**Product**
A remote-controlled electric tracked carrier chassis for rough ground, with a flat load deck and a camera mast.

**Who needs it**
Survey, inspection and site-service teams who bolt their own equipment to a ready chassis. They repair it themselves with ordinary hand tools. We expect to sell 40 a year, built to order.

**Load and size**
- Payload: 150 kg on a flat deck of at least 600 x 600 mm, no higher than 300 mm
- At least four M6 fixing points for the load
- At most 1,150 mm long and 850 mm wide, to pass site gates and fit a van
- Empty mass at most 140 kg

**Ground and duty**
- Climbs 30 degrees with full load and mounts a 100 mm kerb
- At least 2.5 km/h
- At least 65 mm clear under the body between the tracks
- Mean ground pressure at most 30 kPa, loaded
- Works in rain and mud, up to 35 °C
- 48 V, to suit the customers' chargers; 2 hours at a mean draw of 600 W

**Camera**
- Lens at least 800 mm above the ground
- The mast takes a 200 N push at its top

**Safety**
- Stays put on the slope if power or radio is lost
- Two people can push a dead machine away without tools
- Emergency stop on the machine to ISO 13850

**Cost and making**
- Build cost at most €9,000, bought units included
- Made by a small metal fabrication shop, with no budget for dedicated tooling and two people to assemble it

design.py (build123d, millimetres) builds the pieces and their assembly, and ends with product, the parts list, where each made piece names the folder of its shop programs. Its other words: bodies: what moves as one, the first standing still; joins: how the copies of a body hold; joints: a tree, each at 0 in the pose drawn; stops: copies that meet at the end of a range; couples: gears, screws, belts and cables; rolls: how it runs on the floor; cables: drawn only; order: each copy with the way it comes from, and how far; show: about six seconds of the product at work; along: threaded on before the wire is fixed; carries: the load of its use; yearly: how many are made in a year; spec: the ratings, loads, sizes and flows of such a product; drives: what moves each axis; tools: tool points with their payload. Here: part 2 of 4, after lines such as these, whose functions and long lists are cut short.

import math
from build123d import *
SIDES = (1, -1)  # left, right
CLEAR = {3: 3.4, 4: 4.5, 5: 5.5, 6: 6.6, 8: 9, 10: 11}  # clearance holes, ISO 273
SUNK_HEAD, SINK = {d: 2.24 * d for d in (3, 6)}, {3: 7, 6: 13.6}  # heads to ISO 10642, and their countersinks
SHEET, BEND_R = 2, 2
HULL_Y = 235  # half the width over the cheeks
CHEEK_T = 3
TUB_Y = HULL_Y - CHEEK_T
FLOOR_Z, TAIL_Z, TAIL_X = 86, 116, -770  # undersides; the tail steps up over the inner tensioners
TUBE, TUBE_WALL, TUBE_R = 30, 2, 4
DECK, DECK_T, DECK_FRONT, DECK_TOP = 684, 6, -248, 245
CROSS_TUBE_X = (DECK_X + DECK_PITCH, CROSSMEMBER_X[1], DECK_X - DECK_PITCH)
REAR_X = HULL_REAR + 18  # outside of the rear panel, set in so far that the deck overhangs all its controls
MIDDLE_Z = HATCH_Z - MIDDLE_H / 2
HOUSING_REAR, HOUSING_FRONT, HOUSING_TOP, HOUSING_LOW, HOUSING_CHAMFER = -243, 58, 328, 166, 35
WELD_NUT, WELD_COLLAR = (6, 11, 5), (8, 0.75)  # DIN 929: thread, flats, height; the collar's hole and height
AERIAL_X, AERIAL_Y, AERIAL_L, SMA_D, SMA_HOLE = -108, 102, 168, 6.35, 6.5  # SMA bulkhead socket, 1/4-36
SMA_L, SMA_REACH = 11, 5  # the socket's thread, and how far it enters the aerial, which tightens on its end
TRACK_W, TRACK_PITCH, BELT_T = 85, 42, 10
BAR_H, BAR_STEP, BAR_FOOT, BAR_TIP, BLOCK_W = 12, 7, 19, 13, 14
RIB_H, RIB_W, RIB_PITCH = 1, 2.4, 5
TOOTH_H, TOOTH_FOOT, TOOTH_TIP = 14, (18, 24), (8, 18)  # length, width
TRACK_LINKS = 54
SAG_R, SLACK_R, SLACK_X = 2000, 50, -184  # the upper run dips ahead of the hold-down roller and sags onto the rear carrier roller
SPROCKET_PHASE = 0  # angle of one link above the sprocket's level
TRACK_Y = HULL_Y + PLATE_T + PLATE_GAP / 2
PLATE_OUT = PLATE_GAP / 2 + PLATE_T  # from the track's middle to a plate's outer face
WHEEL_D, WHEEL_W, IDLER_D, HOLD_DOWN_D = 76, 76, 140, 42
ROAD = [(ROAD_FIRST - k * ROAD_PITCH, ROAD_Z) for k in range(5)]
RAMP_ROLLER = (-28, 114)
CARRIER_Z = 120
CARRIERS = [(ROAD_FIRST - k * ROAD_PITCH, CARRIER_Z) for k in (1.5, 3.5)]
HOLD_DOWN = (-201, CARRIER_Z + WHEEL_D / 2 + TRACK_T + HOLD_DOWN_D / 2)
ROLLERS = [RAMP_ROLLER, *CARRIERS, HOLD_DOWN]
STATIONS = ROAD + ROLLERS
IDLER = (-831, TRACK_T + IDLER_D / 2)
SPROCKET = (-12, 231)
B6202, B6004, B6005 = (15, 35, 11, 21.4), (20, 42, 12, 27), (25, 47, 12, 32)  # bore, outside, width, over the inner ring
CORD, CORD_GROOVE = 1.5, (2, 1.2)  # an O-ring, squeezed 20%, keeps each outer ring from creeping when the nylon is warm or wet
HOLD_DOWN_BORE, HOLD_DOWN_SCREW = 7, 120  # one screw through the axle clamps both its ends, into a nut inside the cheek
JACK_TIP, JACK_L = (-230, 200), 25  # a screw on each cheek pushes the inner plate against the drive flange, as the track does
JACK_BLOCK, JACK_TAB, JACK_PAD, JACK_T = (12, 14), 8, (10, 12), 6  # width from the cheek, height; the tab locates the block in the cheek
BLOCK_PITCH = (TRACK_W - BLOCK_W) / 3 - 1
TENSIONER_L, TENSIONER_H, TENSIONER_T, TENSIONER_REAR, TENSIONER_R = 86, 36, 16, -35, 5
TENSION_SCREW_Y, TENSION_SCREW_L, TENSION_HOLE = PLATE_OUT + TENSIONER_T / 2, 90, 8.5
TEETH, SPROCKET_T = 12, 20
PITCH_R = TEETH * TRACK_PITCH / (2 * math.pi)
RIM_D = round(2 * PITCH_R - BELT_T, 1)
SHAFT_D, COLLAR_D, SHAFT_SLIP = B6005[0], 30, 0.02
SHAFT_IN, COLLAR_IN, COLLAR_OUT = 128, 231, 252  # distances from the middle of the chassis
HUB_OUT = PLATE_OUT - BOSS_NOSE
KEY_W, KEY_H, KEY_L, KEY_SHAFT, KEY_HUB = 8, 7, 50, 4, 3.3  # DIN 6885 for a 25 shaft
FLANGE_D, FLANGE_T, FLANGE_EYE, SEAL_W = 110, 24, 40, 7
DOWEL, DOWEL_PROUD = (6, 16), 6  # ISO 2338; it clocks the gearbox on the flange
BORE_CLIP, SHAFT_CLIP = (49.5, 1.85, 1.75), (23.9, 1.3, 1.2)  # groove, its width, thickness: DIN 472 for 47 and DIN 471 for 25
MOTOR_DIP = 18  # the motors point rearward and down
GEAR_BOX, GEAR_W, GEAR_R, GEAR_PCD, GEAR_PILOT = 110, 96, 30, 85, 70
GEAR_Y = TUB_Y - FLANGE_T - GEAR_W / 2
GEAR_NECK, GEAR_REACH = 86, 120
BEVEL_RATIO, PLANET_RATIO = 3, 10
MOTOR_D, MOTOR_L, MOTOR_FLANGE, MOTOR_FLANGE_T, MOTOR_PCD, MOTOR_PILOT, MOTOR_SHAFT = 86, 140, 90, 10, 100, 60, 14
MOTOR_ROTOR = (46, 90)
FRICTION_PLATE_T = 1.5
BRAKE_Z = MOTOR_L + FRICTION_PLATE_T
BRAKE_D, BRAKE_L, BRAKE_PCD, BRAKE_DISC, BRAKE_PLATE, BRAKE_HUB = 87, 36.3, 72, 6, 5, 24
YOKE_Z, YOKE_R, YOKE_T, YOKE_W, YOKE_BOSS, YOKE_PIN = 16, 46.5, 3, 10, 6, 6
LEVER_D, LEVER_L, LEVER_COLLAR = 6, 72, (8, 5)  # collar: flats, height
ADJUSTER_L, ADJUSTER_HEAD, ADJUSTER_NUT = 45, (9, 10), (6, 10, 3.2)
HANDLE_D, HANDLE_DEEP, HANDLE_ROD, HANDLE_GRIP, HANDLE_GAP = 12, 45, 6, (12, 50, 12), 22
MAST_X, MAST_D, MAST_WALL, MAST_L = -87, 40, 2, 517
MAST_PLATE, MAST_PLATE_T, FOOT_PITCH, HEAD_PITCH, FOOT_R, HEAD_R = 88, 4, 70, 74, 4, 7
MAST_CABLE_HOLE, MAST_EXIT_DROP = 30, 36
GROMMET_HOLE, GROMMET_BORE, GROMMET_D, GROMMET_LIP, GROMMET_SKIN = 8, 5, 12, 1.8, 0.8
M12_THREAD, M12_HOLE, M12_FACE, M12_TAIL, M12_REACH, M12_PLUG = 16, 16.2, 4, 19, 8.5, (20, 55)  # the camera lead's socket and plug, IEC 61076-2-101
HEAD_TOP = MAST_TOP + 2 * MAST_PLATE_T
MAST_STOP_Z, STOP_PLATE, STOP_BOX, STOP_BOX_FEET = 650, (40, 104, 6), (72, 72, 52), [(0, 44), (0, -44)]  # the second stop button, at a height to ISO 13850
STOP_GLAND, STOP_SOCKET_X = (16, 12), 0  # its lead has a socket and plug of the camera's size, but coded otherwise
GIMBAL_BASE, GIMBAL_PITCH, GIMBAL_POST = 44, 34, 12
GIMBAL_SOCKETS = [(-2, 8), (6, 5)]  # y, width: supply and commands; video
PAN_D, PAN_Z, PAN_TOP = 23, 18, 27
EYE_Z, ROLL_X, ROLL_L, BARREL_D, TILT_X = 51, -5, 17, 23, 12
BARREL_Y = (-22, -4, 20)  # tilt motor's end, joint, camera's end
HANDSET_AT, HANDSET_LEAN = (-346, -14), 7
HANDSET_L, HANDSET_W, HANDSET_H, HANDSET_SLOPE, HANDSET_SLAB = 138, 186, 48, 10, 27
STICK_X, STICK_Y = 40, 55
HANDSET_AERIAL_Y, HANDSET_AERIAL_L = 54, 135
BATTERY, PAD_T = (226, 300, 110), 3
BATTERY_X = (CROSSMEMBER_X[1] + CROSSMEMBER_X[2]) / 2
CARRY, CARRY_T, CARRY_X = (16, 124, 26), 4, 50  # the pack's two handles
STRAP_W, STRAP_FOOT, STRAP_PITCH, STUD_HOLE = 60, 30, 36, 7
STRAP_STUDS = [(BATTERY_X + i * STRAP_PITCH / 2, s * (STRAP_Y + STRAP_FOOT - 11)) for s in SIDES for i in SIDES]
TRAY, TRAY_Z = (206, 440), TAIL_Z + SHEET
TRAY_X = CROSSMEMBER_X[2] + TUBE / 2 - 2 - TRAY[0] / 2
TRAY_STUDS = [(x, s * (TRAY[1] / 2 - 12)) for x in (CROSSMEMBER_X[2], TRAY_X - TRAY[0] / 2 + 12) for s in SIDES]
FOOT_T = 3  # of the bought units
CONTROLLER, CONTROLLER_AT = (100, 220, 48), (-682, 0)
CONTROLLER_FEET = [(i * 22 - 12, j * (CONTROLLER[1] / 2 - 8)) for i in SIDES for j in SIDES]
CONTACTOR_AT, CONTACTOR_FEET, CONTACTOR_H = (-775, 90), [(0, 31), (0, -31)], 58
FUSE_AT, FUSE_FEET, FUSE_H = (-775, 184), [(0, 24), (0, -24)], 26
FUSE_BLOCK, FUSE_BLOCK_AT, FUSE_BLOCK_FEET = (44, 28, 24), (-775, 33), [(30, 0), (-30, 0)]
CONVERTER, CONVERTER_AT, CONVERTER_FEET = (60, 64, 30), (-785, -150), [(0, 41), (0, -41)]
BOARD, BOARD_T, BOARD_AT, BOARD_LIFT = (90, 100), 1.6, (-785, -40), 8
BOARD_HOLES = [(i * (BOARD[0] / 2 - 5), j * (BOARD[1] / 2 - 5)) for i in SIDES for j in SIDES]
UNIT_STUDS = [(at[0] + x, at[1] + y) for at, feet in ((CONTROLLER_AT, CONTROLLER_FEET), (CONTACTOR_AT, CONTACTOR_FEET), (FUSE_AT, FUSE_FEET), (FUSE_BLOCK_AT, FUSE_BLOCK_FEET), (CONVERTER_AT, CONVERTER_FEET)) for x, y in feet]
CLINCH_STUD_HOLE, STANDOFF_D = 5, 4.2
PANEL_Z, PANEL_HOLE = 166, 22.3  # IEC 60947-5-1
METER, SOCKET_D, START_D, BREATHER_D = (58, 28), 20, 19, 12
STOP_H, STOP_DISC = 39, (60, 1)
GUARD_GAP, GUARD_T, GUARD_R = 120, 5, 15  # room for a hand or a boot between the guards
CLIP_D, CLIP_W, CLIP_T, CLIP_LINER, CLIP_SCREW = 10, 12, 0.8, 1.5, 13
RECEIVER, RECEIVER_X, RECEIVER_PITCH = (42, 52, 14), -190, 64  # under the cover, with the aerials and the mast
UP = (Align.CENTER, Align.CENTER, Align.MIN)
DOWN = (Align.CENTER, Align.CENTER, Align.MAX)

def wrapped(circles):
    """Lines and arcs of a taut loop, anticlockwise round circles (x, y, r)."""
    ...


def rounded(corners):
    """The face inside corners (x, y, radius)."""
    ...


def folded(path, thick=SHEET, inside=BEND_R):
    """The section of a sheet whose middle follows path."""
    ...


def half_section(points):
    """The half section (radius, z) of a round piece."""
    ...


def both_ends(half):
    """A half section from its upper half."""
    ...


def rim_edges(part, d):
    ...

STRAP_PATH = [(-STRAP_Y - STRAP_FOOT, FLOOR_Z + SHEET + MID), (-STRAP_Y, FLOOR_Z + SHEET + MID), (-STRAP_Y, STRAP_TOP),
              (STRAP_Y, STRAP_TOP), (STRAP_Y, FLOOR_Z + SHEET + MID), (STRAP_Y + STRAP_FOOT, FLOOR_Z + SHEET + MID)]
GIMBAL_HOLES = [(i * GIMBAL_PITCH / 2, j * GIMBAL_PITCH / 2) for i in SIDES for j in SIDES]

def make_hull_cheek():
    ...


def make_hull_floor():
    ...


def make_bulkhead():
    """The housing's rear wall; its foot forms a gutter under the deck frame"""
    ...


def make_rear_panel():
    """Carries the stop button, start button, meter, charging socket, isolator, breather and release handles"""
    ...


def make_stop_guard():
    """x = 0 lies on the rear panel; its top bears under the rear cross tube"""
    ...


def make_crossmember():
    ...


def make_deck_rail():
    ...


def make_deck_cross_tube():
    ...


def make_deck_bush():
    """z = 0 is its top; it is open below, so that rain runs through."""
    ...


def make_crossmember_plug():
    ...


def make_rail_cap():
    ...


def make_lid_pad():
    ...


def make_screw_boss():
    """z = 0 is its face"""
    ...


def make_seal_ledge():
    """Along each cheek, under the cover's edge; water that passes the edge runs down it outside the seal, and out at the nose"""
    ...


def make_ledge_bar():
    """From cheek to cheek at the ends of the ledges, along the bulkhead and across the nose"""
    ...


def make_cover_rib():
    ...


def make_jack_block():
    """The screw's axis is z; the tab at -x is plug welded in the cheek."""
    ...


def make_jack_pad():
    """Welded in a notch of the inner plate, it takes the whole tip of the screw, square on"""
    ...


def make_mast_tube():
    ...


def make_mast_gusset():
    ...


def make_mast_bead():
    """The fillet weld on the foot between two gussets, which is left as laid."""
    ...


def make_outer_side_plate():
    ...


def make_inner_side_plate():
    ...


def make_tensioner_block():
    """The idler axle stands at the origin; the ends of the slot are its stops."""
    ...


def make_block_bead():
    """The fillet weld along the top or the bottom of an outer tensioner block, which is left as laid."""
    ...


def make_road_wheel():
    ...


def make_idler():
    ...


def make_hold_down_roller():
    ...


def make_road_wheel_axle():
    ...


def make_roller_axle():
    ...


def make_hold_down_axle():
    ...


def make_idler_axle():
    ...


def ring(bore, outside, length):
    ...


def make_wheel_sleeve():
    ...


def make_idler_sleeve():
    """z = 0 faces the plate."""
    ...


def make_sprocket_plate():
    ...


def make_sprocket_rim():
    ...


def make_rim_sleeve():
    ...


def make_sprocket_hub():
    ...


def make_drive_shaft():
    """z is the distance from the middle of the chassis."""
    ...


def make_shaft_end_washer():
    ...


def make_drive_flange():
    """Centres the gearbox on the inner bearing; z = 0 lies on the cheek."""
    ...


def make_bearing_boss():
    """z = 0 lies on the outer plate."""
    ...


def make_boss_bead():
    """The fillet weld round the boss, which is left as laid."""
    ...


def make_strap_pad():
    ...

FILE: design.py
def make_battery_strap():
    with BuildPart() as strap:
        with BuildSketch(Plane.XZ):
            add(folded(STRAP_PATH))
        extrude(amount=STRAP_W / 2, both=True)
        with Locations(*[(y, x - BATTERY_X, FLOOR_Z) for x, y in STRAP_STUDS]):
            Hole(STUD_HOLE / 2)
    return strap.part


def make_electrics_tray():
    with BuildPart() as tray:
        with BuildSketch():
            RectangleRounded(*TRAY, 6)
        extrude(amount=SHEET)
        for places, d in ((TRAY_STUDS, STUD_HOLE), (UNIT_STUDS, CLINCH_STUD_HOLE), ([(BOARD_AT[0] + x, BOARD_AT[1] + y) for x, y in BOARD_HOLES], STANDOFF_D)):
            with Locations(*[(x - TRAY_X, y) for x, y in places]):
                Hole(d / 2)
    return tray.part


def make_safety_board():
    with BuildPart() as board:
        Box(*BOARD, BOARD_T, align=UP)
        with Locations(*BOARD_HOLES):
            Hole(3.2 / 2)
    return board.part


# ---------------------------------------------------------------- bought: track
def track_loop(out):
    """The loop that lies this far outside the track's cords."""
    cord = BELT_T / 2 + out
    wheel, upper_run = WHEEL_D / 2 + cord, CARRIER_Z + WHEEL_D / 2 + BELT_T / 2
    dip, sag = ((x, upper_run + r, out - r) for x, r in ((SLACK_X, SLACK_R), (CARRIERS[1][0], SAG_R)))
    return wrapped([(*SPROCKET, RIM_D / 2 + cord), dip, sag, (*IDLER, IDLER_D / 2 + cord), (*ROAD[0], wheel), (*RAMP_ROLLER, wheel)])


def make_track():
    """Cross bars of four blocks with fine ribs between them; a row of drive teeth inside."""
    cords, face = track_loop(0), BELT_T / 2
    length = sum(edge.length for edge in cords)
    step = length / TRACK_LINKS
    start = length - cords[-1].length + PITCH_R * math.radians(SPROCKET_PHASE + 90 - math.degrees(math.atan2(cords[-1].tangent_at(0).Y, cords[-1].tangent_at(0).X)))

    def place(along):
        along %= length
        for edge in cords:
            if along <= edge.length:
                way = edge.tangent_at(along / edge.length)
                return Location(Plane(edge.position_at(along / edge.length), x_dir=way, z_dir=(way.Y, -way.X, 0)))
            along -= edge.length

    with BuildPart() as bar:
        with BuildSketch(Plane.XZ):
            Polygon((-BAR_FOOT / 2, face - 2), (BAR_FOOT / 2, face - 2), (BAR_TIP / 2, face + BAR_H), (-BAR_TIP / 2, face + BAR_H), align=None)
        extrude(amount=TRACK_W / 2, both=True)
        chamfer(bar.edges().filter_by(Axis.X).group_by(Axis.Z)[-1], 2.5)
        with BuildSketch(Plane.YZ):
            with Locations(*[(k * BLOCK_PITCH, face + BAR_STEP) for k in (-1, 0, 1)]):
                Trapezoid(BLOCK_PITCH - BLOCK_W + 1, BAR_H - BAR_STEP + 1, 72, rotation=180, align=(Align.CENTER, Align.MAX))
        extrude(amount=BAR_FOOT, both=True, mode=Mode.SUBTRACT)
    with BuildPart() as tooth:
        for size, z in ((TOOTH_FOOT, 1 - face), (TOOTH_TIP, -face - TOOTH_H)):
            with BuildSketch(Plane.XY.offset(z)):
                Rectangle(*size)
        loft(ruled=True)
    rib = Solid.make_box(RIB_W, TRACK_W, 2 * RIB_H, Plane((-RIB_W / 2, -TRACK_W / 2, face - RIB_H)))
    links = [start + k * step for k in range(TRACK_LINKS)]
    with BuildPart() as track:
        with BuildSketch():
            add(Face(Wire(track_loop(face)), [Wire(track_loop(-face))]))
        extrude(amount=TRACK_W / 2, both=True)
        add([place(at) * part for at in links for part in (bar.part, tooth.part)] + [place(at + step / 2 + k * RIB_PITCH) * rib for at in links for k in (-1.5, -0.5, 0.5, 1.5)])
    return track.part


# ---------------------------------------------------------------- bought: fasteners and bearings
def shank(d, length):
    return [(0, -length), (d / 2 - 0.5, -length), (d / 2, 0.5 - length), (d / 2, 0)]


def make_cap_screw(d, length):
    head, key = {3: (5.5, 2.5), 4: (7, 3), 5: (8.5, 4), 6: (10, 5), 8: (13, 6), 10: (16, 8)}[d]
    with BuildPart() as screw:
        revolve(half_section(shank(d, length) + [(head / 2, 0), (head / 2, 0.9 * d), (head / 2 - 0.1 * d, d), (0, d)]), Axis.Z)
        with BuildSketch(Plane.XY.offset(d)):
            RegularPolygon(key / 2, 6, major_radius=False)
        extrude(amount=-0.55 * d, mode=Mode.SUBTRACT)
    return screw.part


def make_button_screw(d, length):
    head, key, high = {6: (10.5, 4, 3.3), 10: (17.5, 6, 5.5)}[d]
    with BuildPart() as screw:
        with BuildSketch(Plane.XZ):
            with BuildLine():
                Polyline((0.62 * key, high), (0, high), *shank(d, length), (head / 2, 0), (head / 2, 0.15 * high))
                RadiusArc((head / 2, 0.15 * high), (0.62 * key, high), -0.55 * head)
            make_face()
        revolve(axis=Axis.Z)
        with BuildSketch(Plane.XY.offset(high)):
            RegularPolygon(key / 2, 6, major_radius=False)
        extrude(amount=-0.6 * high, mode=Mode.SUBTRACT)
    return screw.part


def make_countersunk_screw(d, length):
    with BuildPart() as screw:
        revolve(half_section(shank(d, length)[:-1] + [(d / 2, -0.62 * d), (1.12 * d, 0), (0, 0)]), Axis.Z)
        with BuildSketch():
            RegularPolygon(d / 3, 6, major_radius=False)
        extrude(amount=-0.4 * d, mode=Mode.SUBTRACT)
    return screw.part


def make_nut(d, flats, high, collar=0):
    with BuildPart() as nut:
        with BuildSketch():
            RegularPolygon(flats / 2, 6, major_radius=False)
        extrude(amount=high)
        corner, edge = flats / math.sqrt(3) + 0.01, min(0.1 * d, high / 5)
        revolve(half_section([(0, 0), (flats / 2 - 0.1, 0), (corner, edge), (corner, high - edge), (flats / 2 - 0.1, high), (0, high)]), Axis.Z, mode=Mode.INTERSECT)
        if collar:
            Cylinder(0.47 * flats, high + collar, align=UP)
        Hole(d / 2)
    return nut.part


def make_weld_nut():
    with BuildPart() as nut:
        add(make_nut(*WELD_NUT))
        Cylinder(WELD_COLLAR[0] / 2 - 0.05, WELD_COLLAR[1], align=DOWN)
        Hole(WELD_NUT[0] / 2)
    return nut.part


def make_set_screw(d, length):
    with BuildPart() as screw:
        revolve(half_section(shank(d, length) + [(0, 0)]), Axis.Z)
        with BuildSketch():
            RegularPolygon(d / 4, 6, major_radius=False)
        extrude(amount=-d / 2, mode=Mode.SUBTRACT)
    return screw.part


def make_dowel():
    with BuildPart() as dowel:
        Cylinder(DOWEL[0] / 2, DOWEL[1], align=UP)
        chamfer(rim_edges(dowel, DOWEL[0]), 0.6)
    return dowel.part


def circlip(clip, way, wide, lug, gap, hole):
    """Drawn in its groove, with the gap at -y; way is 1 on a shaft and -1 in a bore."""
    groove, _, thick = clip
    r, eye = groove / 2, gap / 2 + hole
    with BuildPart() as part:
        add(ring(*sorted((groove, groove + 2 * way * wide)), thick))
        with Locations(*[(s * eye, -math.sqrt((r + way * lug / 2) ** 2 - eye ** 2)) for s in SIDES]):
            Cylinder(lug / 2 - 0.1, thick, align=UP)
            Hole(hole / 2)  # for the pliers
        Box(gap, groove, 2 * thick, align=(Align.CENTER, Align.MAX, Align.CENTER), mode=Mode.SUBTRACT)
    return part.part


def make_bore_circlip():
    return circlip(BORE_CLIP, -1, wide=4.4, lug=6.4, gap=7.3, hole=2.5)


def make_shaft_circlip():
    return circlip(SHAFT_CLIP, 1, wide=3, lug=4.4, gap=4.2, hole=2)


def make_weld_stud():
    with BuildPart() as stud:
        Cylinder(6.5 / 2, 1, align=UP)
        Cylinder(5 / 2, 12, align=UP)
    return stud.part


def make_clinch_stud():
    with BuildPart() as stud:
        Cylinder(5 / 2, 14, align=UP)
    return stud.part


def make_inner_ring(bearing):
    return ring(bearing[0], bearing[3], bearing[2])


def make_outer_ring(bearing):
    with BuildPart() as outer:  # with balls, cage and seals
        add(ring(bearing[3] + 0.1, bearing[1], bearing[2]))
        chamfer(rim_edges(outer, bearing[1]), 0.5)
        with Locations((0, 0, 0), (0, 0, bearing[2])):
            Cylinder(bearing[1] / 2 - 3, 0.6, mode=Mode.SUBTRACT)
    return outer.part


def make_o_ring(bearing):
    with BuildPart() as cord:
        Torus((bearing[1] + CORD) / 2, CORD / 2)
    return cord.part


def make_shaft_seal():
    lip, r = COLLAR_D / 2, B6005[1] / 2
    with BuildPart() as seal:
        revolve(half_section([(r, 0), (r, SEAL_W), (r - 1.5, SEAL_W), (r - 1.5, 1.5), (lip + 2.5, 1.5), (lip + 2.5, 6), (lip + 1, 6), (lip, 5), (lip, 4.5), (lip + 1, 0)]), Axis.Z)
    return seal.part


def make_key():
    with BuildPart() as key:
        with BuildSketch(Plane.YZ.offset(SHAFT_D / 2 - KEY_SHAFT)):
            SlotOverall(KEY_L, KEY_W, rotation=90)
        extrude(amount=KEY_H)
    return key.part


# ---------------------------------------------------------------- bought: gearbox, motor, brake
# The gearbox's output lies along z and its input along x.
CROWN_R, PINION_R, PLANETS_X, PLANETS_W, SUN_R, RING_R = 45, 15, 78, 16, 4, 36
COUPLING_X, COUPLING_D = GEAR_REACH - 22, 28


def on_x(x0, x1, d, mode=Mode.ADD):
    with Locations(Plane.YZ.offset(x0)):
        Cylinder(d / 2, x1 - x0, align=UP, mode=mode)


def make_gearbox_case():
    with BuildPart() as case:
        with BuildSketch():
            RectangleRounded(GEAR_BOX, GEAR_BOX, GEAR_R)
        extrude(amount=GEAR_W / 2, both=True)
        chamfer(case.edges().group_by(Axis.Z)[0], 3)
        Cylinder(GEAR_PILOT / 2 - 0.02, GEAR_W + 6)
        on_x(0, GEAR_REACH, GEAR_NECK)
        with BuildSketch(Plane.YZ.offset(GEAR_REACH)):
            RectangleRounded(MOTOR_FLANGE, MOTOR_FLANGE, 6)
        extrude(amount=-12)
        Cylinder(CROWN_R + 4, 58, mode=Mode.SUBTRACT)
        Hole(20.05)
        on_x(0, PLANETS_X - 10, 32.1, Mode.SUBTRACT)
        on_x(PLANETS_X - 10, COUPLING_X - 1, 2 * RING_R + 0.6, Mode.SUBTRACT)
        on_x(PLANETS_X, GEAR_REACH, COUPLING_D + 0.1, Mode.SUBTRACT)
        on_x(GEAR_REACH - 3, GEAR_REACH, MOTOR_PILOT, Mode.SUBTRACT)
        with Locations((0, 0, GEAR_W / 2)):
            with PolarLocations(GEAR_PCD / 2, 4, 45):
                Hole(8 / 2, 17)
            with Locations((0, GEAR_PCD / 2)):
                Hole(DOWEL[0] / 2 + 0.15, DOWEL_PROUD + 2)
        with Locations(Plane.YZ.offset(GEAR_REACH)):
            with PolarLocations(MOTOR_PCD / 2, 4, 45):
                Hole(6 / 2, 12)
    return case.part


def make_gearbox_output():
    """Hollow shaft with the crown wheel."""
    with BuildPart() as output:
        revolve(half_section([(SHAFT_D / 2, -GEAR_W / 2), (20, -GEAR_W / 2), (20, -28.9), (24, -28.9), (24, -24), (CROWN_R, -24), (CROWN_R, -PINION_R), (28, -28 / BEVEL_RATIO),
                              (24, -14), (24, 28.9), (20, 28.9), (20, GEAR_W / 2), (SHAFT_D / 2, GEAR_W / 2)]), Axis.Z)
        with Locations((SHAFT_D / 2, 0)):
            Box(2 * KEY_HUB, KEY_W, GEAR_W, mode=Mode.SUBTRACT)
    return output.part


def make_gearbox_carrier():
    """Bevel pinion and planet carrier with its three planets."""
    with BuildPart() as carrier:
        with BuildSketch():
            Polygon((29, 0), (29, 29 / BEVEL_RATIO - 0.3), (CROWN_R, PINION_R - 0.3), (CROWN_R + 1, PINION_R - 0.3), (CROWN_R + 1, 16), (PLANETS_X - 9.9, 16), (PLANETS_X - 9.9, 30), (PLANETS_X - 0.1, 30), (PLANETS_X - 0.1, 0), align=None)
        revolve(axis=Axis.X)
        with Locations(Plane.YZ.offset(PLANETS_X - 1)):
            with PolarLocations((SUN_R + RING_R) / 2, 3):
                Cylinder((RING_R - SUN_R) / 2 - 0.2, PLANETS_W, align=UP)
    return carrier.part


def motor_key(low, high, wide=5, proud=2, mode=Mode.ADD):
    """DIN 6885 key for a 14 shaft along z."""
    with Locations((0, 0, low)):
        Box(wide, MOTOR_SHAFT / 2 + proud, high - low, align=(Align.CENTER, Align.MIN, Align.MIN), mode=mode)


def make_gearbox_input():
    """Sun pinion with the coupling for the motor's shaft; z = 0 is the motor's face."""
    with BuildPart() as sun:
        back = COUPLING_X - GEAR_REACH
        revolve(half_section([(0, PLANETS_X - GEAR_REACH), (SUN_R, PLANETS_X - GEAR_REACH), (SUN_R, back - 3), (COUPLING_D / 2 + 2, back - 3), (COUPLING_D / 2 + 2, back - 1.1), (COUPLING_D / 2, back - 1.1),
                              (COUPLING_D / 2, -4), (MOTOR_SHAFT / 2, -4), (MOTOR_SHAFT / 2, back), (0, back)]), Axis.Z)
        motor_key(back, -4, proud=2.3, mode=Mode.SUBTRACT)
    return sun.part


MOTOR_PLUG_Z = MOTOR_L - 20


def make_motor_stator():
    """Finned case with windings, Hall sensors and end shields; z = 0 is its face, the sockets lie at +y and look rearward."""
    with BuildPart() as stator:
        Cylinder(MOTOR_D / 2, MOTOR_L, align=UP)
        with Locations((0, 0, 20)):
            with PolarLocations(MOTOR_D / 2, 20, 9):
                Box(6, 5, MOTOR_L - 56, align=UP, mode=Mode.SUBTRACT)
        with BuildSketch():
            RectangleRounded(MOTOR_FLANGE, MOTOR_FLANGE, 6)
        extrude(amount=MOTOR_FLANGE_T)
        Cylinder(MOTOR_PILOT / 2 - 0.02, 2.5, align=DOWN)
        with Locations((0, MOTOR_D / 2 - 6, MOTOR_PLUG_Z)):
            Box(36, 30, 28, align=(Align.CENTER, Align.MIN, Align.CENTER))
        with Locations((0, 0, MOTOR_L / 2)):
            Cylinder(MOTOR_ROTOR[0] / 2 + 0.6, MOTOR_ROTOR[1] + 20, mode=Mode.SUBTRACT)
        Hole(MOTOR_SHAFT / 2 + 1.55)
        with PolarLocations(MOTOR_PCD / 2, 4, 45):
            Hole(CLEAR[6] / 2, MOTOR_FLANGE_T)
        with Locations((0, 0, MOTOR_L)):
            with PolarLocations(BRAKE_PCD / 2, 3, 90):
                Hole(4 / 2, 12)
    return stator.part


def make_motor_rotor():
    low, high = (MOTOR_L - MOTOR_ROTOR[1]) / 2, (MOTOR_L + MOTOR_ROTOR[1]) / 2
    r, journal = MOTOR_SHAFT / 2, MOTOR_SHAFT / 2 + 1.5
    with BuildPart() as rotor:
        revolve(half_section([(0, -21), (r, -21), (r, -2.5), (journal, -2.5), (journal, low - 9.9), (11, low - 9.9), (11, low), (MOTOR_ROTOR[0] / 2, low), (MOTOR_ROTOR[0] / 2, high), (11, high),
                              (11, high + 9.9), (journal, high + 9.9), (journal, MOTOR_L), (r, MOTOR_L), (r, MOTOR_L + 20), (0, MOTOR_L + 20)]), Axis.Z)
        motor_key(-20, -5)
        motor_key(BRAKE_Z + 1, BRAKE_Z + 17)
    return rotor.part


def make_brake_body():
    """Coil body with its springs and armature plate."""
    with BuildPart() as body:
        for low, high, d in ((BRAKE_DISC, BRAKE_DISC + BRAKE_PLATE, BRAKE_D - 1), (BRAKE_DISC + BRAKE_PLATE + 0.2, BRAKE_L, BRAKE_D)):
            with Locations((0, 0, low)):
                Cylinder(d / 2, high - low, align=UP)
        with PolarLocations(BRAKE_PCD / 2, 3, 90):
            Cylinder(4, BRAKE_L, align=UP)
            Hole(4.3 / 2)
        Hole(BRAKE_HUB / 2 + 0.5)
        with Locations((0, -BRAKE_D / 2, BRAKE_L - 8)):
            Box(12, 16, 10)  # socket of the coil
        with Locations(*[Location((0, s * (BRAKE_D / 2 - 1), YOKE_Z), (-90 * s, 0, 0)) for s in SIDES]):
            Cylinder(YOKE_PIN / 2, YOKE_R + YOKE_T - BRAKE_D / 2 + 1, align=UP)
    return body.part


def make_brake_yoke():
    """It rocks on the body's pins, about y, and draws the armature plate off the disc."""
    with BuildPart() as yoke:
        Cylinder(YOKE_R + YOKE_T, YOKE_W)
        on_x(0, YOKE_R + YOKE_BOSS, YOKE_W - 0.5)
        Hole(YOKE_R)
        split(bisect_by=Plane.YZ.offset(-YOKE_PIN))
        on_x(0, LEVER_L, LEVER_D, Mode.SUBTRACT)
        with Locations(Plane.XZ):
            Hole(YOKE_PIN / 2 + 0.05)
    return yoke.part


def make_brake_lever():
    with BuildPart() as lever:
        on_x(YOKE_R + 0.5, LEVER_L, LEVER_D)
        with BuildSketch(Plane.YZ.offset(YOKE_R + YOKE_BOSS)):
            RegularPolygon(LEVER_COLLAR[0] / 2, 6, major_radius=False)
        extrude(amount=LEVER_COLLAR[1])  # it is tightened against the yoke's boss
        with Locations((LEVER_L, 0)):
            Sphere(5)
            Hole(2.25)  # for the cable's nipple
    return lever.part


def make_cable_adjuster():
    with BuildPart() as adjuster:
        revolve(half_section(shank(6, ADJUSTER_L) + [(ADJUSTER_HEAD[0] / 2, 0), (ADJUSTER_HEAD[0] / 2, ADJUSTER_HEAD[1]), (0, ADJUSTER_HEAD[1])]), Axis.Z)
        Hole(1.25)
        with Locations((0, 0, ADJUSTER_HEAD[1])):
            Hole(2.75, ADJUSTER_HEAD[1] - 2)  # seat of the casing
    return adjuster.part


def make_brake_friction_plate():
    with BuildPart() as plate:
        add(ring(BRAKE_HUB + 6, BRAKE_D - 5, FRICTION_PLATE_T))
        with PolarLocations(BRAKE_PCD / 2, 3, 90):
            Hole(CLEAR[4] / 2)
    return plate.part


def make_brake_disc():
    with BuildPart() as disc:
        Cylinder(BRAKE_PCD / 2 - 5, BRAKE_DISC, align=UP)
        Cylinder(BRAKE_HUB / 2, 18, align=UP)
        Hole(MOTOR_SHAFT / 2)
        motor_key(0, 18, proud=2.3, mode=Mode.SUBTRACT)
    return disc.part


# ---------------------------------------------------------------- bought: gimbal camera, all about the middle of the mast head
def make_gimbal_base():
    with BuildPart() as base:
        with BuildSketch(Plane.XY.offset(GIMBAL_POST - 5)):
            RectangleRounded(GIMBAL_BASE, GIMBAL_BASE, 5)
        extrude(amount=2.5)
        revolve(half_section([(0, 2), (16, 2), (16, GIMBAL_POST - 5), (17.5, GIMBAL_POST - 5), (17.5, GIMBAL_POST + 1), (15.5, GIMBAL_POST + 3), (PAN_D / 2, GIMBAL_POST + 3), (PAN_D / 2, PAN_Z),
                              (3, PAN_Z), (3, PAN_Z + 4), (5, PAN_Z + 4), (5, PAN_Z + 6), (0, PAN_Z + 6)]), Axis.Z)
        for y, wide in GIMBAL_SOCKETS:
            with Locations((-GIMBAL_BASE / 2 + 3, y, GIMBAL_POST - 2)):
                Box(8, wide, 6)
        with Locations((0, 0, GIMBAL_POST + 3)):
            with PolarLocations(PAN_D / 2 + 2, 4):
                Cylinder(1.5, 2)  # screw heads
        with Locations(*GIMBAL_HOLES):
            Cylinder(3, GIMBAL_POST, align=UP)
            with Locations((0, 0, GIMBAL_POST)):
                Sphere(3.5)  # damping mounts
            Cylinder(3 / 2, 8, align=UP, mode=Mode.SUBTRACT)
    return base.part


def make_gimbal_pan_arm():
    """Pan motor's bell, the arm, and the roll motor."""
    with BuildPart() as arm:
        with Locations((0, 0, PAN_Z + 0.1)):
            Cylinder(PAN_D / 2, PAN_TOP - PAN_Z, align=UP)
        fillet(arm.edges().group_by(Axis.Z)[-1], 2.5)
        back = ROLL_X - ROLL_L
        with BuildSketch(Plane.XZ):
            add(rounded([(-8, PAN_Z + 1, 0), (-8, PAN_TOP - 1.5, 0), (-12, PAN_TOP - 1, 4), (back + 8, EYE_Z - 11, 10), (back + 8, EYE_Z, 0), (back + 2, EYE_Z, 0), (back + 2, EYE_Z - 12, 16), (-16, PAN_Z + 1, 5)]))
        extrude(amount=6, both=True)
        with BuildSketch(Plane.XZ):
            with Locations((0, EYE_Z)):
                add(rounded([(back, 0, 0), (ROLL_X, 0, 0), (ROLL_X, BARREL_D / 2 - 1, 0), (ROLL_X - 6, BARREL_D / 2 - 1, 0), (ROLL_X - 6, BARREL_D / 2, 0), (back, BARREL_D / 2, 2.5)]))
            with Locations((ROLL_X - 3, EYE_Z + BARREL_D / 2 - 1), (ROLL_X - 9, EYE_Z + BARREL_D / 2), (back + 4, EYE_Z + BARREL_D / 2)):
                Rectangle(0.6, 0.8, mode=Mode.SUBTRACT)  # seams of the motor's bell and cap
        revolve(axis=Axis((0, 0, EYE_Z), (1, 0, 0)))
        revolve(half_section([(0, PAN_Z), (3.05, PAN_Z), (3.05, PAN_Z + 3.9), (5.1, PAN_Z + 3.9), (5.1, PAN_Z + 6.1), (0, PAN_Z + 6.1)]), Axis.Z, mode=Mode.SUBTRACT)
        with Locations((0, 0, EYE_Z)):
            on_x(ROLL_X - 8, ROLL_X, 6.1, Mode.SUBTRACT)
            on_x(ROLL_X - 8.1, ROLL_X - 5.9, 10.2, Mode.SUBTRACT)
    return arm.part


def on_tilt_axis(y0, y1, d, mode=Mode.ADD):
    with Locations(Location((TILT_X, y0, EYE_Z), (-90, 0, 0))):
        Cylinder(d / 2, y1 - y0, align=UP, mode=mode)


def make_gimbal_roll_yoke():
    """Carries the tilt motor, which is the near half of the barrel."""
    with BuildPart() as yoke:
        on_tilt_axis(BARREL_Y[0] + 1.5, BARREL_Y[1], BARREL_D)
        on_tilt_axis(BARREL_Y[0], BARREL_Y[1], BARREL_D - 6)
        with Locations((0, 0, EYE_Z)):
            on_x(ROLL_X + 0.1, ROLL_X + 3, BARREL_D - 4)
            on_x(ROLL_X - 8, ROLL_X + 1, 6)
            on_x(ROLL_X - 8, ROLL_X - 6, 10)
        with BuildSketch(Plane.XY.offset(EYE_Z)):
            Polygon((ROLL_X + 1, BARREL_Y[1]), (ROLL_X + 1, -8), (TILT_X - 8, -15), (TILT_X - 8, BARREL_Y[1]), align=None)
        extrude(amount=5, both=True)
        on_tilt_axis(BARREL_Y[1] - 8, BARREL_Y[1], 6.1, Mode.SUBTRACT)
        on_tilt_axis(BARREL_Y[1] - 8.1, BARREL_Y[1] - 5.9, 10.2, Mode.SUBTRACT)
    return yoke.part


def make_gimbal_ring():
    with BuildPart() as trim:
        on_tilt_axis(BARREL_Y[0], BARREL_Y[0] + 1.5, BARREL_D)
        on_tilt_axis(BARREL_Y[0], BARREL_Y[0] + 1.5, BARREL_D - 6, Mode.SUBTRACT)
    return trim.part


LENS_Y, LENS_X = (BARREL_Y[1] + BARREL_Y[2]) / 2, TILT_X + BARREL_D / 2 + 2


def make_gimbal_camera():
    with BuildPart() as camera:
        on_tilt_axis(BARREL_Y[1] + 0.1, BARREL_Y[2], BARREL_D + 2)
        fillet(camera.edges().filter_by(GeomType.CIRCLE).sort_by(Axis.Y)[-1], 3)
        on_tilt_axis(BARREL_Y[1] - 8, BARREL_Y[1] + 1, 6)
        on_tilt_axis(BARREL_Y[1] - 8, BARREL_Y[1] - 6, 10)
        with Locations((0, LENS_Y, EYE_Z)):
            on_x(TILT_X, LENS_X - 1, 19)
            on_x(TILT_X, LENS_X, 15)  # bezel
            on_x(LENS_X - 2.5, LENS_X, 12, Mode.SUBTRACT)
    return camera.part


def make_gimbal_lens():
    with BuildPart() as lens:
        with Locations((0, LENS_Y, EYE_Z)):
            on_x(LENS_X - 2.5, LENS_X - 0.5, 12)
    return lens.part


# ---------------------------------------------------------------- bought: aerials and handset
def make_aerial_socket():
    with BuildPart() as socket:
        with BuildSketch():
            RegularPolygon(4, 6, major_radius=False)
        extrude(amount=-2)
        Cylinder(SMA_D / 2, SMA_L, align=UP)
        Cylinder(2, 12, align=DOWN)
    return socket.part


def make_aerial():
    with BuildPart() as aerial:
        with BuildSketch(Plane.XZ):
            add(rounded([(SMA_D / 2, 0, 0), (6, 0, 0.5), (6, 18, 0.5), (4.8, 19, 0), (4.8, 22, 0), (6, 23, 0.5), (6, 58, 20), (4.6, 70, 20), (4.3, AERIAL_L, 3.5), (0, AERIAL_L, 0), (0, SMA_REACH, 0), (SMA_D / 2, SMA_REACH, 0)]))
        revolve(axis=Axis.Z)
    return aerial.part


HANDSET_FACE = Plane(Location((0, 0, HANDSET_H), (0, -HANDSET_SLOPE, 0)))
SCREEN, SCREEN_X = (76, 150), -24
HANDSET_HINGE = (HANDSET_L / 2 + 19, HANDSET_H + 2)
HANDSET_KNUCKLES = [Location((HANDSET_HINGE[0], s * HANDSET_AERIAL_Y, HANDSET_HINGE[1]), (0, -HANDSET_LEAN, 0)) for s in SIDES]

def make_handset():
    with BuildPart() as handset:
        with BuildSketch(HANDSET_FACE):
            RectangleRounded(HANDSET_L, HANDSET_W, 16)
        extrude(amount=-HANDSET_SLAB)
        fillet(handset.faces().sort_by(Axis.Z)[-1].edges(), 6)
        with BuildSketch(HANDSET_FACE.offset(-HANDSET_SLAB)):
            RectangleRounded(HANDSET_L, HANDSET_W, 16)
        with BuildSketch():
            with Locations((1, 0)):
                RectangleRounded(HANDSET_L - 14, HANDSET_W - 14, 20)
        loft(ruled=True)
        with BuildSketch(HANDSET_FACE):
            with Locations((SCREEN_X, 0)):
                RectangleRounded(*SCREEN, 3)
        extrude(amount=-1, mode=Mode.SUBTRACT)
        with Locations(HANDSET_FACE):
            with Locations(*[(STICK_X, s * STICK_Y) for s in SIDES]):
                for d, high in ((36, 2), (26, 5), (16, 8), (5, 16)):  # boot and stick
                    Cylinder(d / 2, 2 * high)
                with Locations((0, 0, 19)):
                    Cylinder(4, 9)
            with Locations((STICK_X + 12, 0)):
                Box(6, 20, 3)  # power key
            with Locations(*[(STICK_X + 17, s * (STICK_Y + 22)) for s in SIDES]):
                Cylinder(3.5, 3)
        with Locations(*[(0, s * HANDSET_AERIAL_Y, HANDSET_HINGE[1]) for s in SIDES]):
            on_x(HANDSET_L / 2 - 10, HANDSET_HINGE[0], 11)
        with Locations(*HANDSET_KNUCKLES):
            add(make_handset_aerial(), mode=Mode.SUBTRACT)
    return handset.part


def make_handset_screen():
    with BuildPart() as screen:
        with BuildSketch(HANDSET_FACE):
            with Locations((SCREEN_X, 0)):
                RectangleRounded(*SCREEN, 3)
        extrude(amount=-1)
    return screen.part


def make_handset_keys():
    with BuildPart() as keys:
        with BuildSketch(HANDSET_FACE):
            with Locations((STICK_X - 10, 0)):
                RectangleRounded(8, 9, 2)
        extrude(amount=1.5)
    return keys.part


def make_handset_aerial():
    """Its knuckle lies at the origin."""
    with BuildPart() as aerial:
        with BuildSketch(Plane.XZ):
            add(rounded([(0, -6, 0), (6, -6, 1), (6, 30, 20), (5.2, 40, 20), (4.2, HANDSET_AERIAL_L, 3.5), (0, HANDSET_AERIAL_L, 0)]))
        revolve(axis=Axis.Z)
    return aerial.part


# ---------------------------------------------------------------- bought: electrics
BATTERY_POSTS = [(-65, 120), (-65, -120)]  # plus, minus
BATTERY_CHARGE = (-90, 0)
POST_H = 12


def posts(places, z, d=8):
    with Locations(*[(x, y, z) for x, y in places]):
        Cylinder(d, 4, align=UP)
        Cylinder(d / 2, POST_H, align=UP)


def feet(places, wide, hole=CLEAR[5]):
    span = 2 * max(y for _, y in places) + 16
    with BuildSketch() as base:
        RectangleRounded(wide, span, 4)
        with Locations(*places):
            Circle(hole / 2, mode=Mode.SUBTRACT)
    return base.sketch


def make_battery():
    with BuildPart() as battery:
        Box(*BATTERY, align=UP)
        fillet(battery.edges(), 4)
        posts(BATTERY_POSTS, BATTERY[2])
        with Locations((*BATTERY_CHARGE, BATTERY[2])):
            Box(16, 16, POST_H, align=UP)
    return battery.part


def make_battery_handle():
    wide, span, high = CARRY
    with BuildPart() as handle:
        with BuildSketch(Plane.YZ):
            RectangleRounded(span, 2 * high, 14)
            RectangleRounded(span - 2 * CARRY_T, 2 * (high - CARRY_T), 14 - CARRY_T, mode=Mode.SUBTRACT)
        extrude(amount=wide / 2, both=True)
        split(bisect_by=Plane.XY)
    return handle.part


CONTROLLER_POSTS = [(-40, 25), (-40, -25)]  # plus, minus
PHASE_X, HALL_X, COMMAND_X, CONTROLLER_Y = -18, 12, 38, CONTROLLER[1] / 2 - 17


def make_motor_controller():
    """The sockets for phases, Hall sensors and commands lie at its two ends."""
    with BuildPart() as unit:
        extrude(feet(CONTROLLER_FEET, CONTROLLER[0]), FOOT_T)
        Box(CONTROLLER[0], 2 * CONTROLLER_Y, CONTROLLER[2], align=UP)
        with Locations((15, 0, CONTROLLER[2])):
            with GridLocations(0, 10, 1, 13):
                Box(70, 5, 24, mode=Mode.SUBTRACT)  # fins
        posts(CONTROLLER_POSTS, CONTROLLER[2])
        with Locations(*[(x, s * (CONTROLLER_Y - 10), CONTROLLER[2]) for x in (PHASE_X, HALL_X, COMMAND_X) for s in SIDES]):
            Box(20, 20, 16, align=UP)
    return unit.part


CONTACTOR_POSTS = [(0, 13), (0, -13)]  # in, out


def make_contactor():
    with BuildPart() as unit:
        extrude(feet(CONTACTOR_FEET, 22), FOOT_T)
        Cylinder(22, CONTACTOR_H, align=UP)
        posts(CONTACTOR_POSTS, CONTACTOR_H, 7)
        with Locations((14, 0, CONTACTOR_H)):
            Box(8, 26, 7, align=UP)  # precharge resistor and bypass diode across the posts
        with Locations((-22, 0, 45)):
            Box(10, 14, 10)  # socket of coil and mirror contact
    return unit.part


FUSE_POSTS = [(25, 0), (-25, 0)]  # in, out


def make_main_fuse():
    with BuildPart() as unit:
        extrude(feet(FUSE_FEET, 22), FOOT_T)
        Box(72, 28, FUSE_H, align=UP)
        posts(FUSE_POSTS, FUSE_H)
        with Locations((0, 0, FUSE_H)):
            Box(36, 18, 9, align=UP)  # fuse link
    return unit.part


FUSE_WAYS = [(-14, 7), (-14, -7), (14, 7), (14, -7)]  # converter in, out; charging in, out


def make_fuse_block():
    with BuildPart() as unit:
        extrude(feet([(y, x) for x, y in FUSE_BLOCK_FEET], 16).rotate(Axis.Z, 90), FOOT_T)
        Box(*FUSE_BLOCK, align=UP)
        with Locations(*[(s * 4, 0, FUSE_BLOCK[2]) for s in SIDES]):
            Box(5, 19, 7, align=UP)  # blade fuses
    return unit.part


def make_converter():
    with BuildPart() as unit:
        extrude(feet(CONVERTER_FEET, 24), FOOT_T)
        Box(*CONVERTER, align=UP)
        with Locations((10, 0, CONVERTER[2])):
            with GridLocations(0, 8, 1, 7):
                Box(42, 4, 12, mode=Mode.SUBTRACT)
        with Locations((-CONVERTER[0] / 2 + 8, 0, CONVERTER[2])):
            Box(12, 56, 10, align=UP)  # terminals
    return unit.part


def make_receiver():
    """Its sockets lie on top."""
    with BuildPart() as unit:
        extrude(feet([(0, s * RECEIVER_PITCH / 2) for s in SIDES], 16, STUD_HOLE), FOOT_T)
        Box(*RECEIVER, align=UP)
        fillet(unit.edges().group_by(Axis.Z)[-1], 1.5)
    return unit.part


def make_camera_socket():
    """z = 0 is the cover's outside; shell, insert and contacts are drawn as one"""
    with BuildPart() as socket:
        revolve(half_section([(0, -M12_TAIL), (3.4, -M12_TAIL), (3.4, 4 - M12_TAIL), (M12_THREAD / 2, 4 - M12_TAIL), (M12_THREAD / 2, 0), (10, 0), (10, M12_FACE), (6, M12_FACE),
                              (6, M12_FACE - M12_REACH - 0.5), (0, M12_FACE - M12_REACH - 0.5)]), Axis.Z)
    return socket.part


def make_camera_plug():
    """z = 0 lies on the socket's face."""
    r, top = M12_PLUG[0] / 2, M12_PLUG[1] - M12_REACH
    with BuildPart() as plug:
        revolve(half_section([(0, -M12_REACH), (6, -M12_REACH), (6, 0), (r, 0), (r, 5.5), (r - 0.5, 5.5), (r - 0.5, top - 10), (r - 1.3, top - 10), (r - 1.3, top), (0, top)]), Axis.Z)
    return plug.part


def make_drain_grommet():
    with BuildPart() as grommet:
        half = SHEET / 2
        revolve(half_section(both_ends([(GROMMET_HOLE / 2, half), (GROMMET_D / 2, half), (GROMMET_D / 2, half + GROMMET_LIP), (GROMMET_BORE / 2, half + GROMMET_LIP)])), Axis.Z)
        with Locations((0, 0, -half - GROMMET_LIP)):
            Cylinder(GROMMET_BORE / 2, GROMMET_SKIN, align=UP)
    return grommet.part


def make_mast_grommet():
    """The same grommet, as it lies round the tube's wall; its pierced skin closes on the camera lead."""
    r = MAST_D / 2
    with BuildPart() as grommet:
        on_x(-r - GROMMET_LIP, 0, GROMMET_D)
        add(ring(MAST_D - 2 * (MAST_WALL + GROMMET_LIP), MAST_D + 2 * GROMMET_LIP, MAST_D).translate((0, 0, -r)), mode=Mode.INTERSECT)
        add(make_mast_tube().translate((0, 0, MAST_EXIT_DROP - MAST_L)), mode=Mode.SUBTRACT)
        on_x(-MAST_D, 0, GROMMET_BORE, Mode.SUBTRACT)
    return grommet.part


CLIP_AXIS, CLIP_LEGS = CLIP_D / 2 + CLIP_LINER + CLIP_T, 2 * CLIP_T + 0.2


def make_clip_band():
    """The lower leg lies on z = 0, the bundle runs along y, the screw is at +x."""
    r, bend, upper, end = CLIP_AXIS - CLIP_T / 2, 1.5 + CLIP_T / 2, CLIP_LEGS - CLIP_T / 2, CLIP_SCREW + 6
    fall = math.asin((CLIP_AXIS - upper - bend) / (r + bend))
    knee, angle = (r + bend) * math.cos(fall), math.degrees(fall)
    with BuildPart() as band:
        with BuildLine(Plane.XZ) as path:
            Line((end, CLIP_T / 2), (0, CLIP_T / 2))
            CenterArc((0, CLIP_AXIS), r, -90, -270 - angle)
            CenterArc((knee, upper + bend), bend, 180 - angle, 90 + angle)
            Line((knee, upper), (end, upper))
        with BuildSketch(Plane(origin=(end, 0, CLIP_T / 2), x_dir=(0, 1, 0), z_dir=(-1, 0, 0))):
            Rectangle(CLIP_W, CLIP_T)
        sweep(path=path.line)
        with Locations((CLIP_SCREW, 0)):
            Cylinder(5.3 / 2, 10, mode=Mode.SUBTRACT)
        fillet(band.edges().filter_by(Axis.Z).group_by(Axis.X)[-1], 0.4 * CLIP_W)
    return band.part


def make_clip_liner():
    with BuildPart() as liner:
        with BuildSketch(Plane.YZ) as channel:
            with Locations((0, CLIP_T + CLIP_LINER / 2)):
                Rectangle(CLIP_W + 2.4, CLIP_LINER)
        revolve(channel.sketch, axis=Axis((0, 0, CLIP_AXIS), (0, 1, 0)), revolution_arc=285)
    return liner.part


# Panel parts: z = 0 is the panel's outside, the bodies lie below.
def make_stop_button():
    with BuildPart() as body:
        Cylinder(29.5 / 2, 11, align=UP)
        fillet(body.edges().group_by(Axis.Z)[-1], 1.2)
        Cylinder(22 / 2, 13, align=DOWN)
    return body.part


def make_stop_mushroom():
    with BuildPart() as head:
        with BuildSketch(Plane.XZ):
            add(rounded([(0, 11, 0), (9, 11, 0), (9, 20, 0), (20, 20, 1.5), (20, STOP_H, 9.5), (0, STOP_H, 0)]))
        revolve(axis=Axis.Z)
    return head.part


def make_stop_contacts():
    with BuildPart() as contacts:
        with Locations((0, 0, -13)):
            Box(29.5, 29.5, 6, align=DOWN)
            Box(20, 38, 34, align=DOWN)
    return contacts.part


def make_mast_stop_box():
    """z = 0 lies on its plate; the lead enters at -x. Box, contacts and collar are drawn as one"""
    with BuildPart() as unit:
        extrude(feet(STOP_BOX_FEET, 24, CLEAR[6]), FOOT_T)
        Box(*STOP_BOX, align=UP)
        fillet(unit.edges().group_by(Axis.Z)[-1], 3)
        with Locations((0, 0, STOP_BOX[2])):
            Cylinder(29.5 / 2, 11, align=UP)
        with Locations(Location((-STOP_BOX[0] / 2, 0, STOP_BOX[2] / 2), (0, -90, 0))):
            Cylinder(STOP_GLAND[0] / 2, STOP_GLAND[1], align=UP)
    return unit.part


def make_start_button():
    with BuildPart() as button:
        Cylinder(START_D / 2 + 1.5, 2, align=UP)
        chamfer(button.edges().group_by(Axis.Z)[-1], 0.8)
        Cylinder(14.5 / 2, 2.3, align=UP)
        Cylinder(START_D / 2, 16, align=DOWN)
        Cylinder(START_D / 2 - 1, 30, align=DOWN)
        Box(10, 2.8, 37, align=DOWN)  # tabs
    return button.part


def make_breather():
    with BuildPart() as vent:
        with BuildSketch():
            RegularPolygon(17 / 2, 6, major_radius=False)
        extrude(amount=3)
        Cylinder(8, 7, align=UP)  # cap over the membrane
        Cylinder(BREATHER_D / 2, 10, align=DOWN)
        Cylinder(3, 10, align=DOWN, mode=Mode.SUBTRACT)
    return vent.part


def make_release_sleeve():
    """It holds the twist lock and the switch."""
    with BuildPart() as sleeve:
        Cylinder(HANDLE_D / 2 + 3, 6, align=UP)
        Cylinder(HANDLE_D / 2, HANDLE_DEEP, align=DOWN)
        Hole(HANDLE_ROD / 2 + 0.05, HANDLE_DEEP - 10)
        Hole(1.25)
    return sleeve.part


def make_release_handle():
    with BuildPart() as handle:
        with Locations((0, 0, HANDLE_GAP)):
            Box(*HANDLE_GRIP, align=UP)
            fillet(handle.edges(), 3)
            Cylinder(HANDLE_ROD / 2, HANDLE_GAP + HANDLE_DEEP - 10, align=DOWN)
    return handle.part


def make_panel_ring(d):
    with BuildPart() as nut:
        add(ring(d, d + 7, 6))
        with PolarLocations(d / 2 + 3.5, 12):
            Hole(1.4)
    return nut.part


ISOLATOR_POSTS, ISOLATOR_DEEP = [(13, 0), (-13, 0)], 36  # in, out


def make_isolator():
    """It goes in from behind; its ring nut lies outside."""
    with BuildPart() as body:
        Cylinder(22 / 2, 20)
        with Locations((0, 0, -SHEET)):
            Cylinder(24, ISOLATOR_DEEP - SHEET, align=DOWN)
        with Locations(*[(x, y, -ISOLATOR_DEEP) for x, y in ISOLATOR_POSTS]):
            Cylinder(4, POST_H, align=DOWN)
    return body.part


def make_isolator_key():
    with BuildPart() as key:
        with Locations((0, 0, 10)):
            Cylinder(8, 10, align=UP)
        with Locations((0, 0, 24)):
            Box(44, 6, 14)
        fillet(key.edges().filter_by(Axis.Y), 3)
    return key.part


def make_meter():
    with BuildPart() as meter:
        Box(METER[0] + 4, METER[1] + 5, 3, align=UP)
        with BuildSketch():
            RectangleRounded(*METER, 1)
        extrude(amount=-14)
        with Locations((0, 0, 3)):
            Box(METER[0] - 14, METER[1] - 8, 1, mode=Mode.SUBTRACT)  # display
        with BuildSketch(Plane.XZ):  # catches
            for s in SIDES:
                Polygon(*[(s * x, z) for x, z in [(METER[0] / 2 - 1, -SHEET), (METER[0] / 2 + 0.7, -SHEET), (METER[0] / 2 - 1, -12)][::-s]], align=None)
        extrude(amount=4, both=True)
    return meter.part


def make_charging_socket():
    with BuildPart() as socket:
        Cylinder(SOCKET_D / 2 + 3.5, 3, align=UP)
        Cylinder(SOCKET_D / 2 + 2, 14, align=UP)  # with its cap
        fillet(socket.edges().group_by(Axis.Z)[-1], 2)
        Cylinder(SOCKET_D / 2, 12, align=DOWN)
        Cylinder(7, 20, align=DOWN)
    return socket.part


# ---------------------------------------------------------------- places
def across(at, y, way):
    """At (x, z) and y, with the piece's z along way x y."""
    return Location((at[0], y, at[1]), (-90 * way, 0, 0))


def upright(y, thick):
    """For a plate drawn in x and z, whose middle lies at y."""
    return Location((0, y + thick / 2, 0), (90, 0, 0))


def on_track(s, at, out, way):
    """On side s, so far outboard of the track's middle, with z outboard (1) or inboard (-1)."""
    return across(at, s * (TRACK_Y + out), s * way)


def pointing(angle):
    return Vector(math.cos(math.radians(angle)), 0, math.sin(math.radians(angle)))


MOTOR_WAY = pointing(180 + MOTOR_DIP)


def on_shaft(s, y):
    return Location(Plane((SPROCKET[0], s * y, SPROCKET[1]), x_dir=pointing(SPROCKET_PHASE), z_dir=(0, s, 0)))


def on_gearbox(s, y=GEAR_Y):
    return Location(Plane((SPROCKET[0], s * y, SPROCKET[1]), x_dir=MOTOR_WAY, z_dir=(0, s, 0)))


def on_motor(s, z=0):
    return Location(Plane(on_gearbox(s).position + MOTOR_WAY * (GEAR_REACH + z), x_dir=Vector(0, s, 0).cross(MOTOR_WAY), z_dir=MOTOR_WAY))


def on_rim(s, way):
    return on_shaft(s, TRACK_Y + way * SPROCKET_T / 2) * Rot(0, 0, 180 / TEETH + 30 - 30 * way) * Rot(90 - 90 * way, 0, 0)


def on_panel(y, z=0):
    return Location(Plane((REAR_X - z, y, PANEL_Z), x_dir=(0, 1, 0), z_dir=(-1, 0, 0)))


def on_yoke(s):
    """On the brake's pins, with x upward."""
    return on_motor(s, BRAKE_Z + YOKE_Z) * Rot(0, 0, 90 - 90 * s)


def on_adjuster(s, ahead):
    """So far ahead of the middle cross bar's rear face, with z rearward."""
    return Location((CROSS_TUBE_X[1] - TUBE / 2 + ahead, s * GEAR_Y, MIDDLE_Z), (0, -90, 0))


def on_mast(k, z, up):
    """Gusset k, at the foot (up = 1) or under the head (-1)."""
    return Pos(MAST_X, 0, z) * Rot(0, 0, 90 * k) * Pos(MAST_D / 2, up * MAST_PLATE_T / 2, 0) * Rot(90 * up, 0, 0)


def on_mast_front(ahead=0):
    """So far ahead of the mast tube, level with the second stop button, with z forward and x upward."""
    return Location(Plane((MAST_X + MAST_D / 2 + ahead, 0, MAST_STOP_Z), x_dir=(0, 0, 1), z_dir=(1, 0, 0)))


def on_jack(s, back):
    """So far behind the jack screw's tip, with x outboard and z rearward."""
    return Location(Plane((JACK_TIP[0] - back, s * (HULL_Y + JACK_BLOCK[0] / 2), JACK_TIP[1]), x_dir=(0, s, 0), z_dir=(-1, 0, 0)))


def on_block(s, up):
    """Where the top (up = 1) or the bottom (-1) of an outer tensioner block meets its plate, with y away from the block and z outboard."""
    at = (IDLER[0] + TENSIONER_REAR + TENSIONER_L / 2, s * (TRACK_Y + PLATE_OUT), IDLER[1] + up * TENSIONER_H / 2)
    return Location(Plane(at, x_dir=(-s * up, 0, 0), z_dir=(0, s, 0)))


def on_cheek(s, at, off=0):
    """So far from the cheek's inner face, with z inboard and x downward."""
    return Location(Plane((at[0], s * (TUB_Y - off), at[1]), x_dir=(0, 0, -1), z_dir=(0, -s, 0)))


def sunk(d):
    """How deep a countersunk head lies."""
    return (SINK[d] - SUNK_HEAD[d]) / 2


def circle(d, count, start):
    return [Rot(0, 0, start + 360 * k / count) * Pos(d / 2, 0, 0) for k in range(count)]


ENDS = (1, -1)  # outboard, inboard
GIMBAL = Pos(MAST_X, 0, HEAD_TOP)
HANDSET = Pos(*HANDSET_AT, DECK_TOP)
BOARD_Z = TRAY_Z + BOARD_LIFT
WASHER_5, WASHER_6, WASHER_10, CLAMP_WASHER = (5.3, 10, 1), (6.4, 18, 1.6), (10.5, 30, 2.5), (10.5, 28, 4)
SPRING_WASHER, ROLLER_WASHER = (6.1, 11.8, 1.6), (6.4, 17, 3)  # the thick one bridges the hole for the axle's pilot
SEALING_WASHER = (6, 14, 2)  # under the two screws that pass the floor inside the cover's seal
ROLLER_ENDS = [(s, at, e, PLATE_OUT + CHEEK_T * (e < 0 and at != RAMP_ROLLER)) for s in SIDES for at in ROLLERS for e in ENDS if e > 0 or at != HOLD_DOWN]
WHEEL_ENDS = [(s, at, e) for s in SIDES for at in STATIONS for e in ENDS]
ROAD_ENDS = [(s, at, e) for s in SIDES for at in ROAD for e in ENDS]
IDLER_ENDS = [(s, e) for s in SIDES for e in ENDS]
SHAFT_BEARINGS = [on_shaft(s, y) for s in SIDES for y in (TRACK_Y + HUB_OUT, COLLAR_IN - B6005[2])]
RECEIVER_PLACE = Location((RECEIVER_X, 0, HOUSING_TOP - SHEET), (180, 0, 0))
RECEIVER_STUDS = [RECEIVER_PLACE * Pos(0, s * RECEIVER_PITCH / 2) for s in SIDES]
STOP_OUT = STOP_DISC[1]

if __name__ == "__main__":
    cheek, crossmember, plug, rail, cross_tube, cap = make_hull_cheek(), make_crossmember(), make_crossmember_plug(), make_deck_rail(), make_deck_cross_tube(), make_rail_cap()
    inner_plate, outer_plate, block, boss, gusset = make_inner_side_plate(), make_outer_side_plate(), make_tensioner_block(), make_bearing_boss(), make_mast_gusset()
    wheel, idler, roller, track = make_road_wheel(), make_idler(), make_hold_down_roller(), make_track()
    road_axle, roller_axle, idler_axle, wheel_sleeve, idler_sleeve = make_road_wheel_axle(), make_roller_axle(), make_idler_axle(), make_wheel_sleeve(), make_idler_sleeve()
    inner, outer = ({b: make(b) for b in (B6202, B6004, B6005)} for make in (make_inner_ring, make_outer_ring))
    sprocket, rim, hub, shaft, flange, key, seal = make_sprocket_plate(), make_sprocket_rim(), make_sprocket_hub(), make_drive_shaft(), make_drive_flange(), make_key(), make_shaft_seal()
    case, output, carrier, sun = make_gearbox_case(), make_gearbox_output(), make_gearbox_carrier(), make_gearbox_input()
    stator, rotor, brake, disc = make_motor_stator(), make_motor_rotor(), make_brake_body(), make_brake_disc()
    cap_screw = {size: make_cap_screw(*size) for size in ((3, 6), (4, 45), (5, 20), (6, 16), (6, 20), (6, JACK_L), (6, 30), (6, HOLD_DOWN_SCREW), (8, 20), (8, 45), (8, TENSION_SCREW_L), (10, 20))}
    button = {size: make_button_screw(*size) for size in ((6, 12), (10, 20))}
    sunk_screw = {size: make_countersunk_screw(*size) for size in ((3, 10), (6, 16))}
    bush, rib, foam, rim_sleeve, end_washer = make_deck_bush(), make_cover_rib(), make_strap_pad(), make_rim_sleeve(), make_shaft_end_washer()
    cord, friction_plate, clip_band, clip_liner = {b: make_o_ring(b) for b in (B6202, B6004)}, make_brake_friction_plate(), make_clip_band(), make_clip_liner()
    washer = {size: ring(*size) for size in (WASHER_5, WASHER_6, WASHER_10, CLAMP_WASHER, SPRING_WASHER, ROLLER_WASHER, SEALING_WASHER)}
    weld_nut, lock_nut, axle_nut, aerial_nut = make_weld_nut(), make_nut(5, 8, 4.7, 1.5), make_nut(10, 16, 8.4, 3), make_nut(SMA_D, 8, 2)
    weld_stud, clinch_stud, standoff = make_weld_stud(), make_clinch_stud(), ring(3, STANDOFF_D, BOARD_LIFT)
    aerial, aerial_socket, handset_aerial, handset_key, ring_22 = make_aerial(), make_aerial_socket(), make_handset_aerial(), make_handset_keys(), make_panel_ring(22)
    guard, drain_grommet, bead, battery_handle = make_stop_guard(), make_drain_grommet(), make_mast_bead(), make_battery_handle()
    screw_boss, lid_pad, jack_block, jack_pad = make_screw_boss(), make_lid_pad(), make_jack_block(), make_jack_pad()
    ledge, ledge_bar, hold_down_axle, boss_bead, block_bead = make_seal_ledge(), make_ledge_bar(), make_hold_down_axle(), make_boss_bead(), make_block_bead()
    dowel, bore_circlip, shaft_circlip, yoke, lever = make_dowel(), make_bore_circlip(), make_shaft_circlip(), make_brake_yoke(), make_brake_lever()
    adjuster, adjuster_nut, release_sleeve, release_handle, nut_12 = make_cable_adjuster(), make_nut(*ADJUSTER_NUT), make_release_sleeve(), make_release_handle(), make_nut(12, 17, 4)

    assembly = Compound(children=[
        Location() * make_hull_floor(),  # Hull floor-1
        *[upright(s * (HULL_Y - CHEEK_T / 2), CHEEK_T) * cheek for s in SIDES],  # Hull cheek
        Location(Plane.YZ.offset(REAR_X)) * make_rear_panel(),  # Rear panel-1
        *[Pos(REAR_X, 0, 0) * upright(s * (GUARD_GAP + GUARD_T) / 2, GUARD_T) * guard for s in SIDES],  # Stop guard
        Location() * make_bulkhead(),  # Bulkhead-1
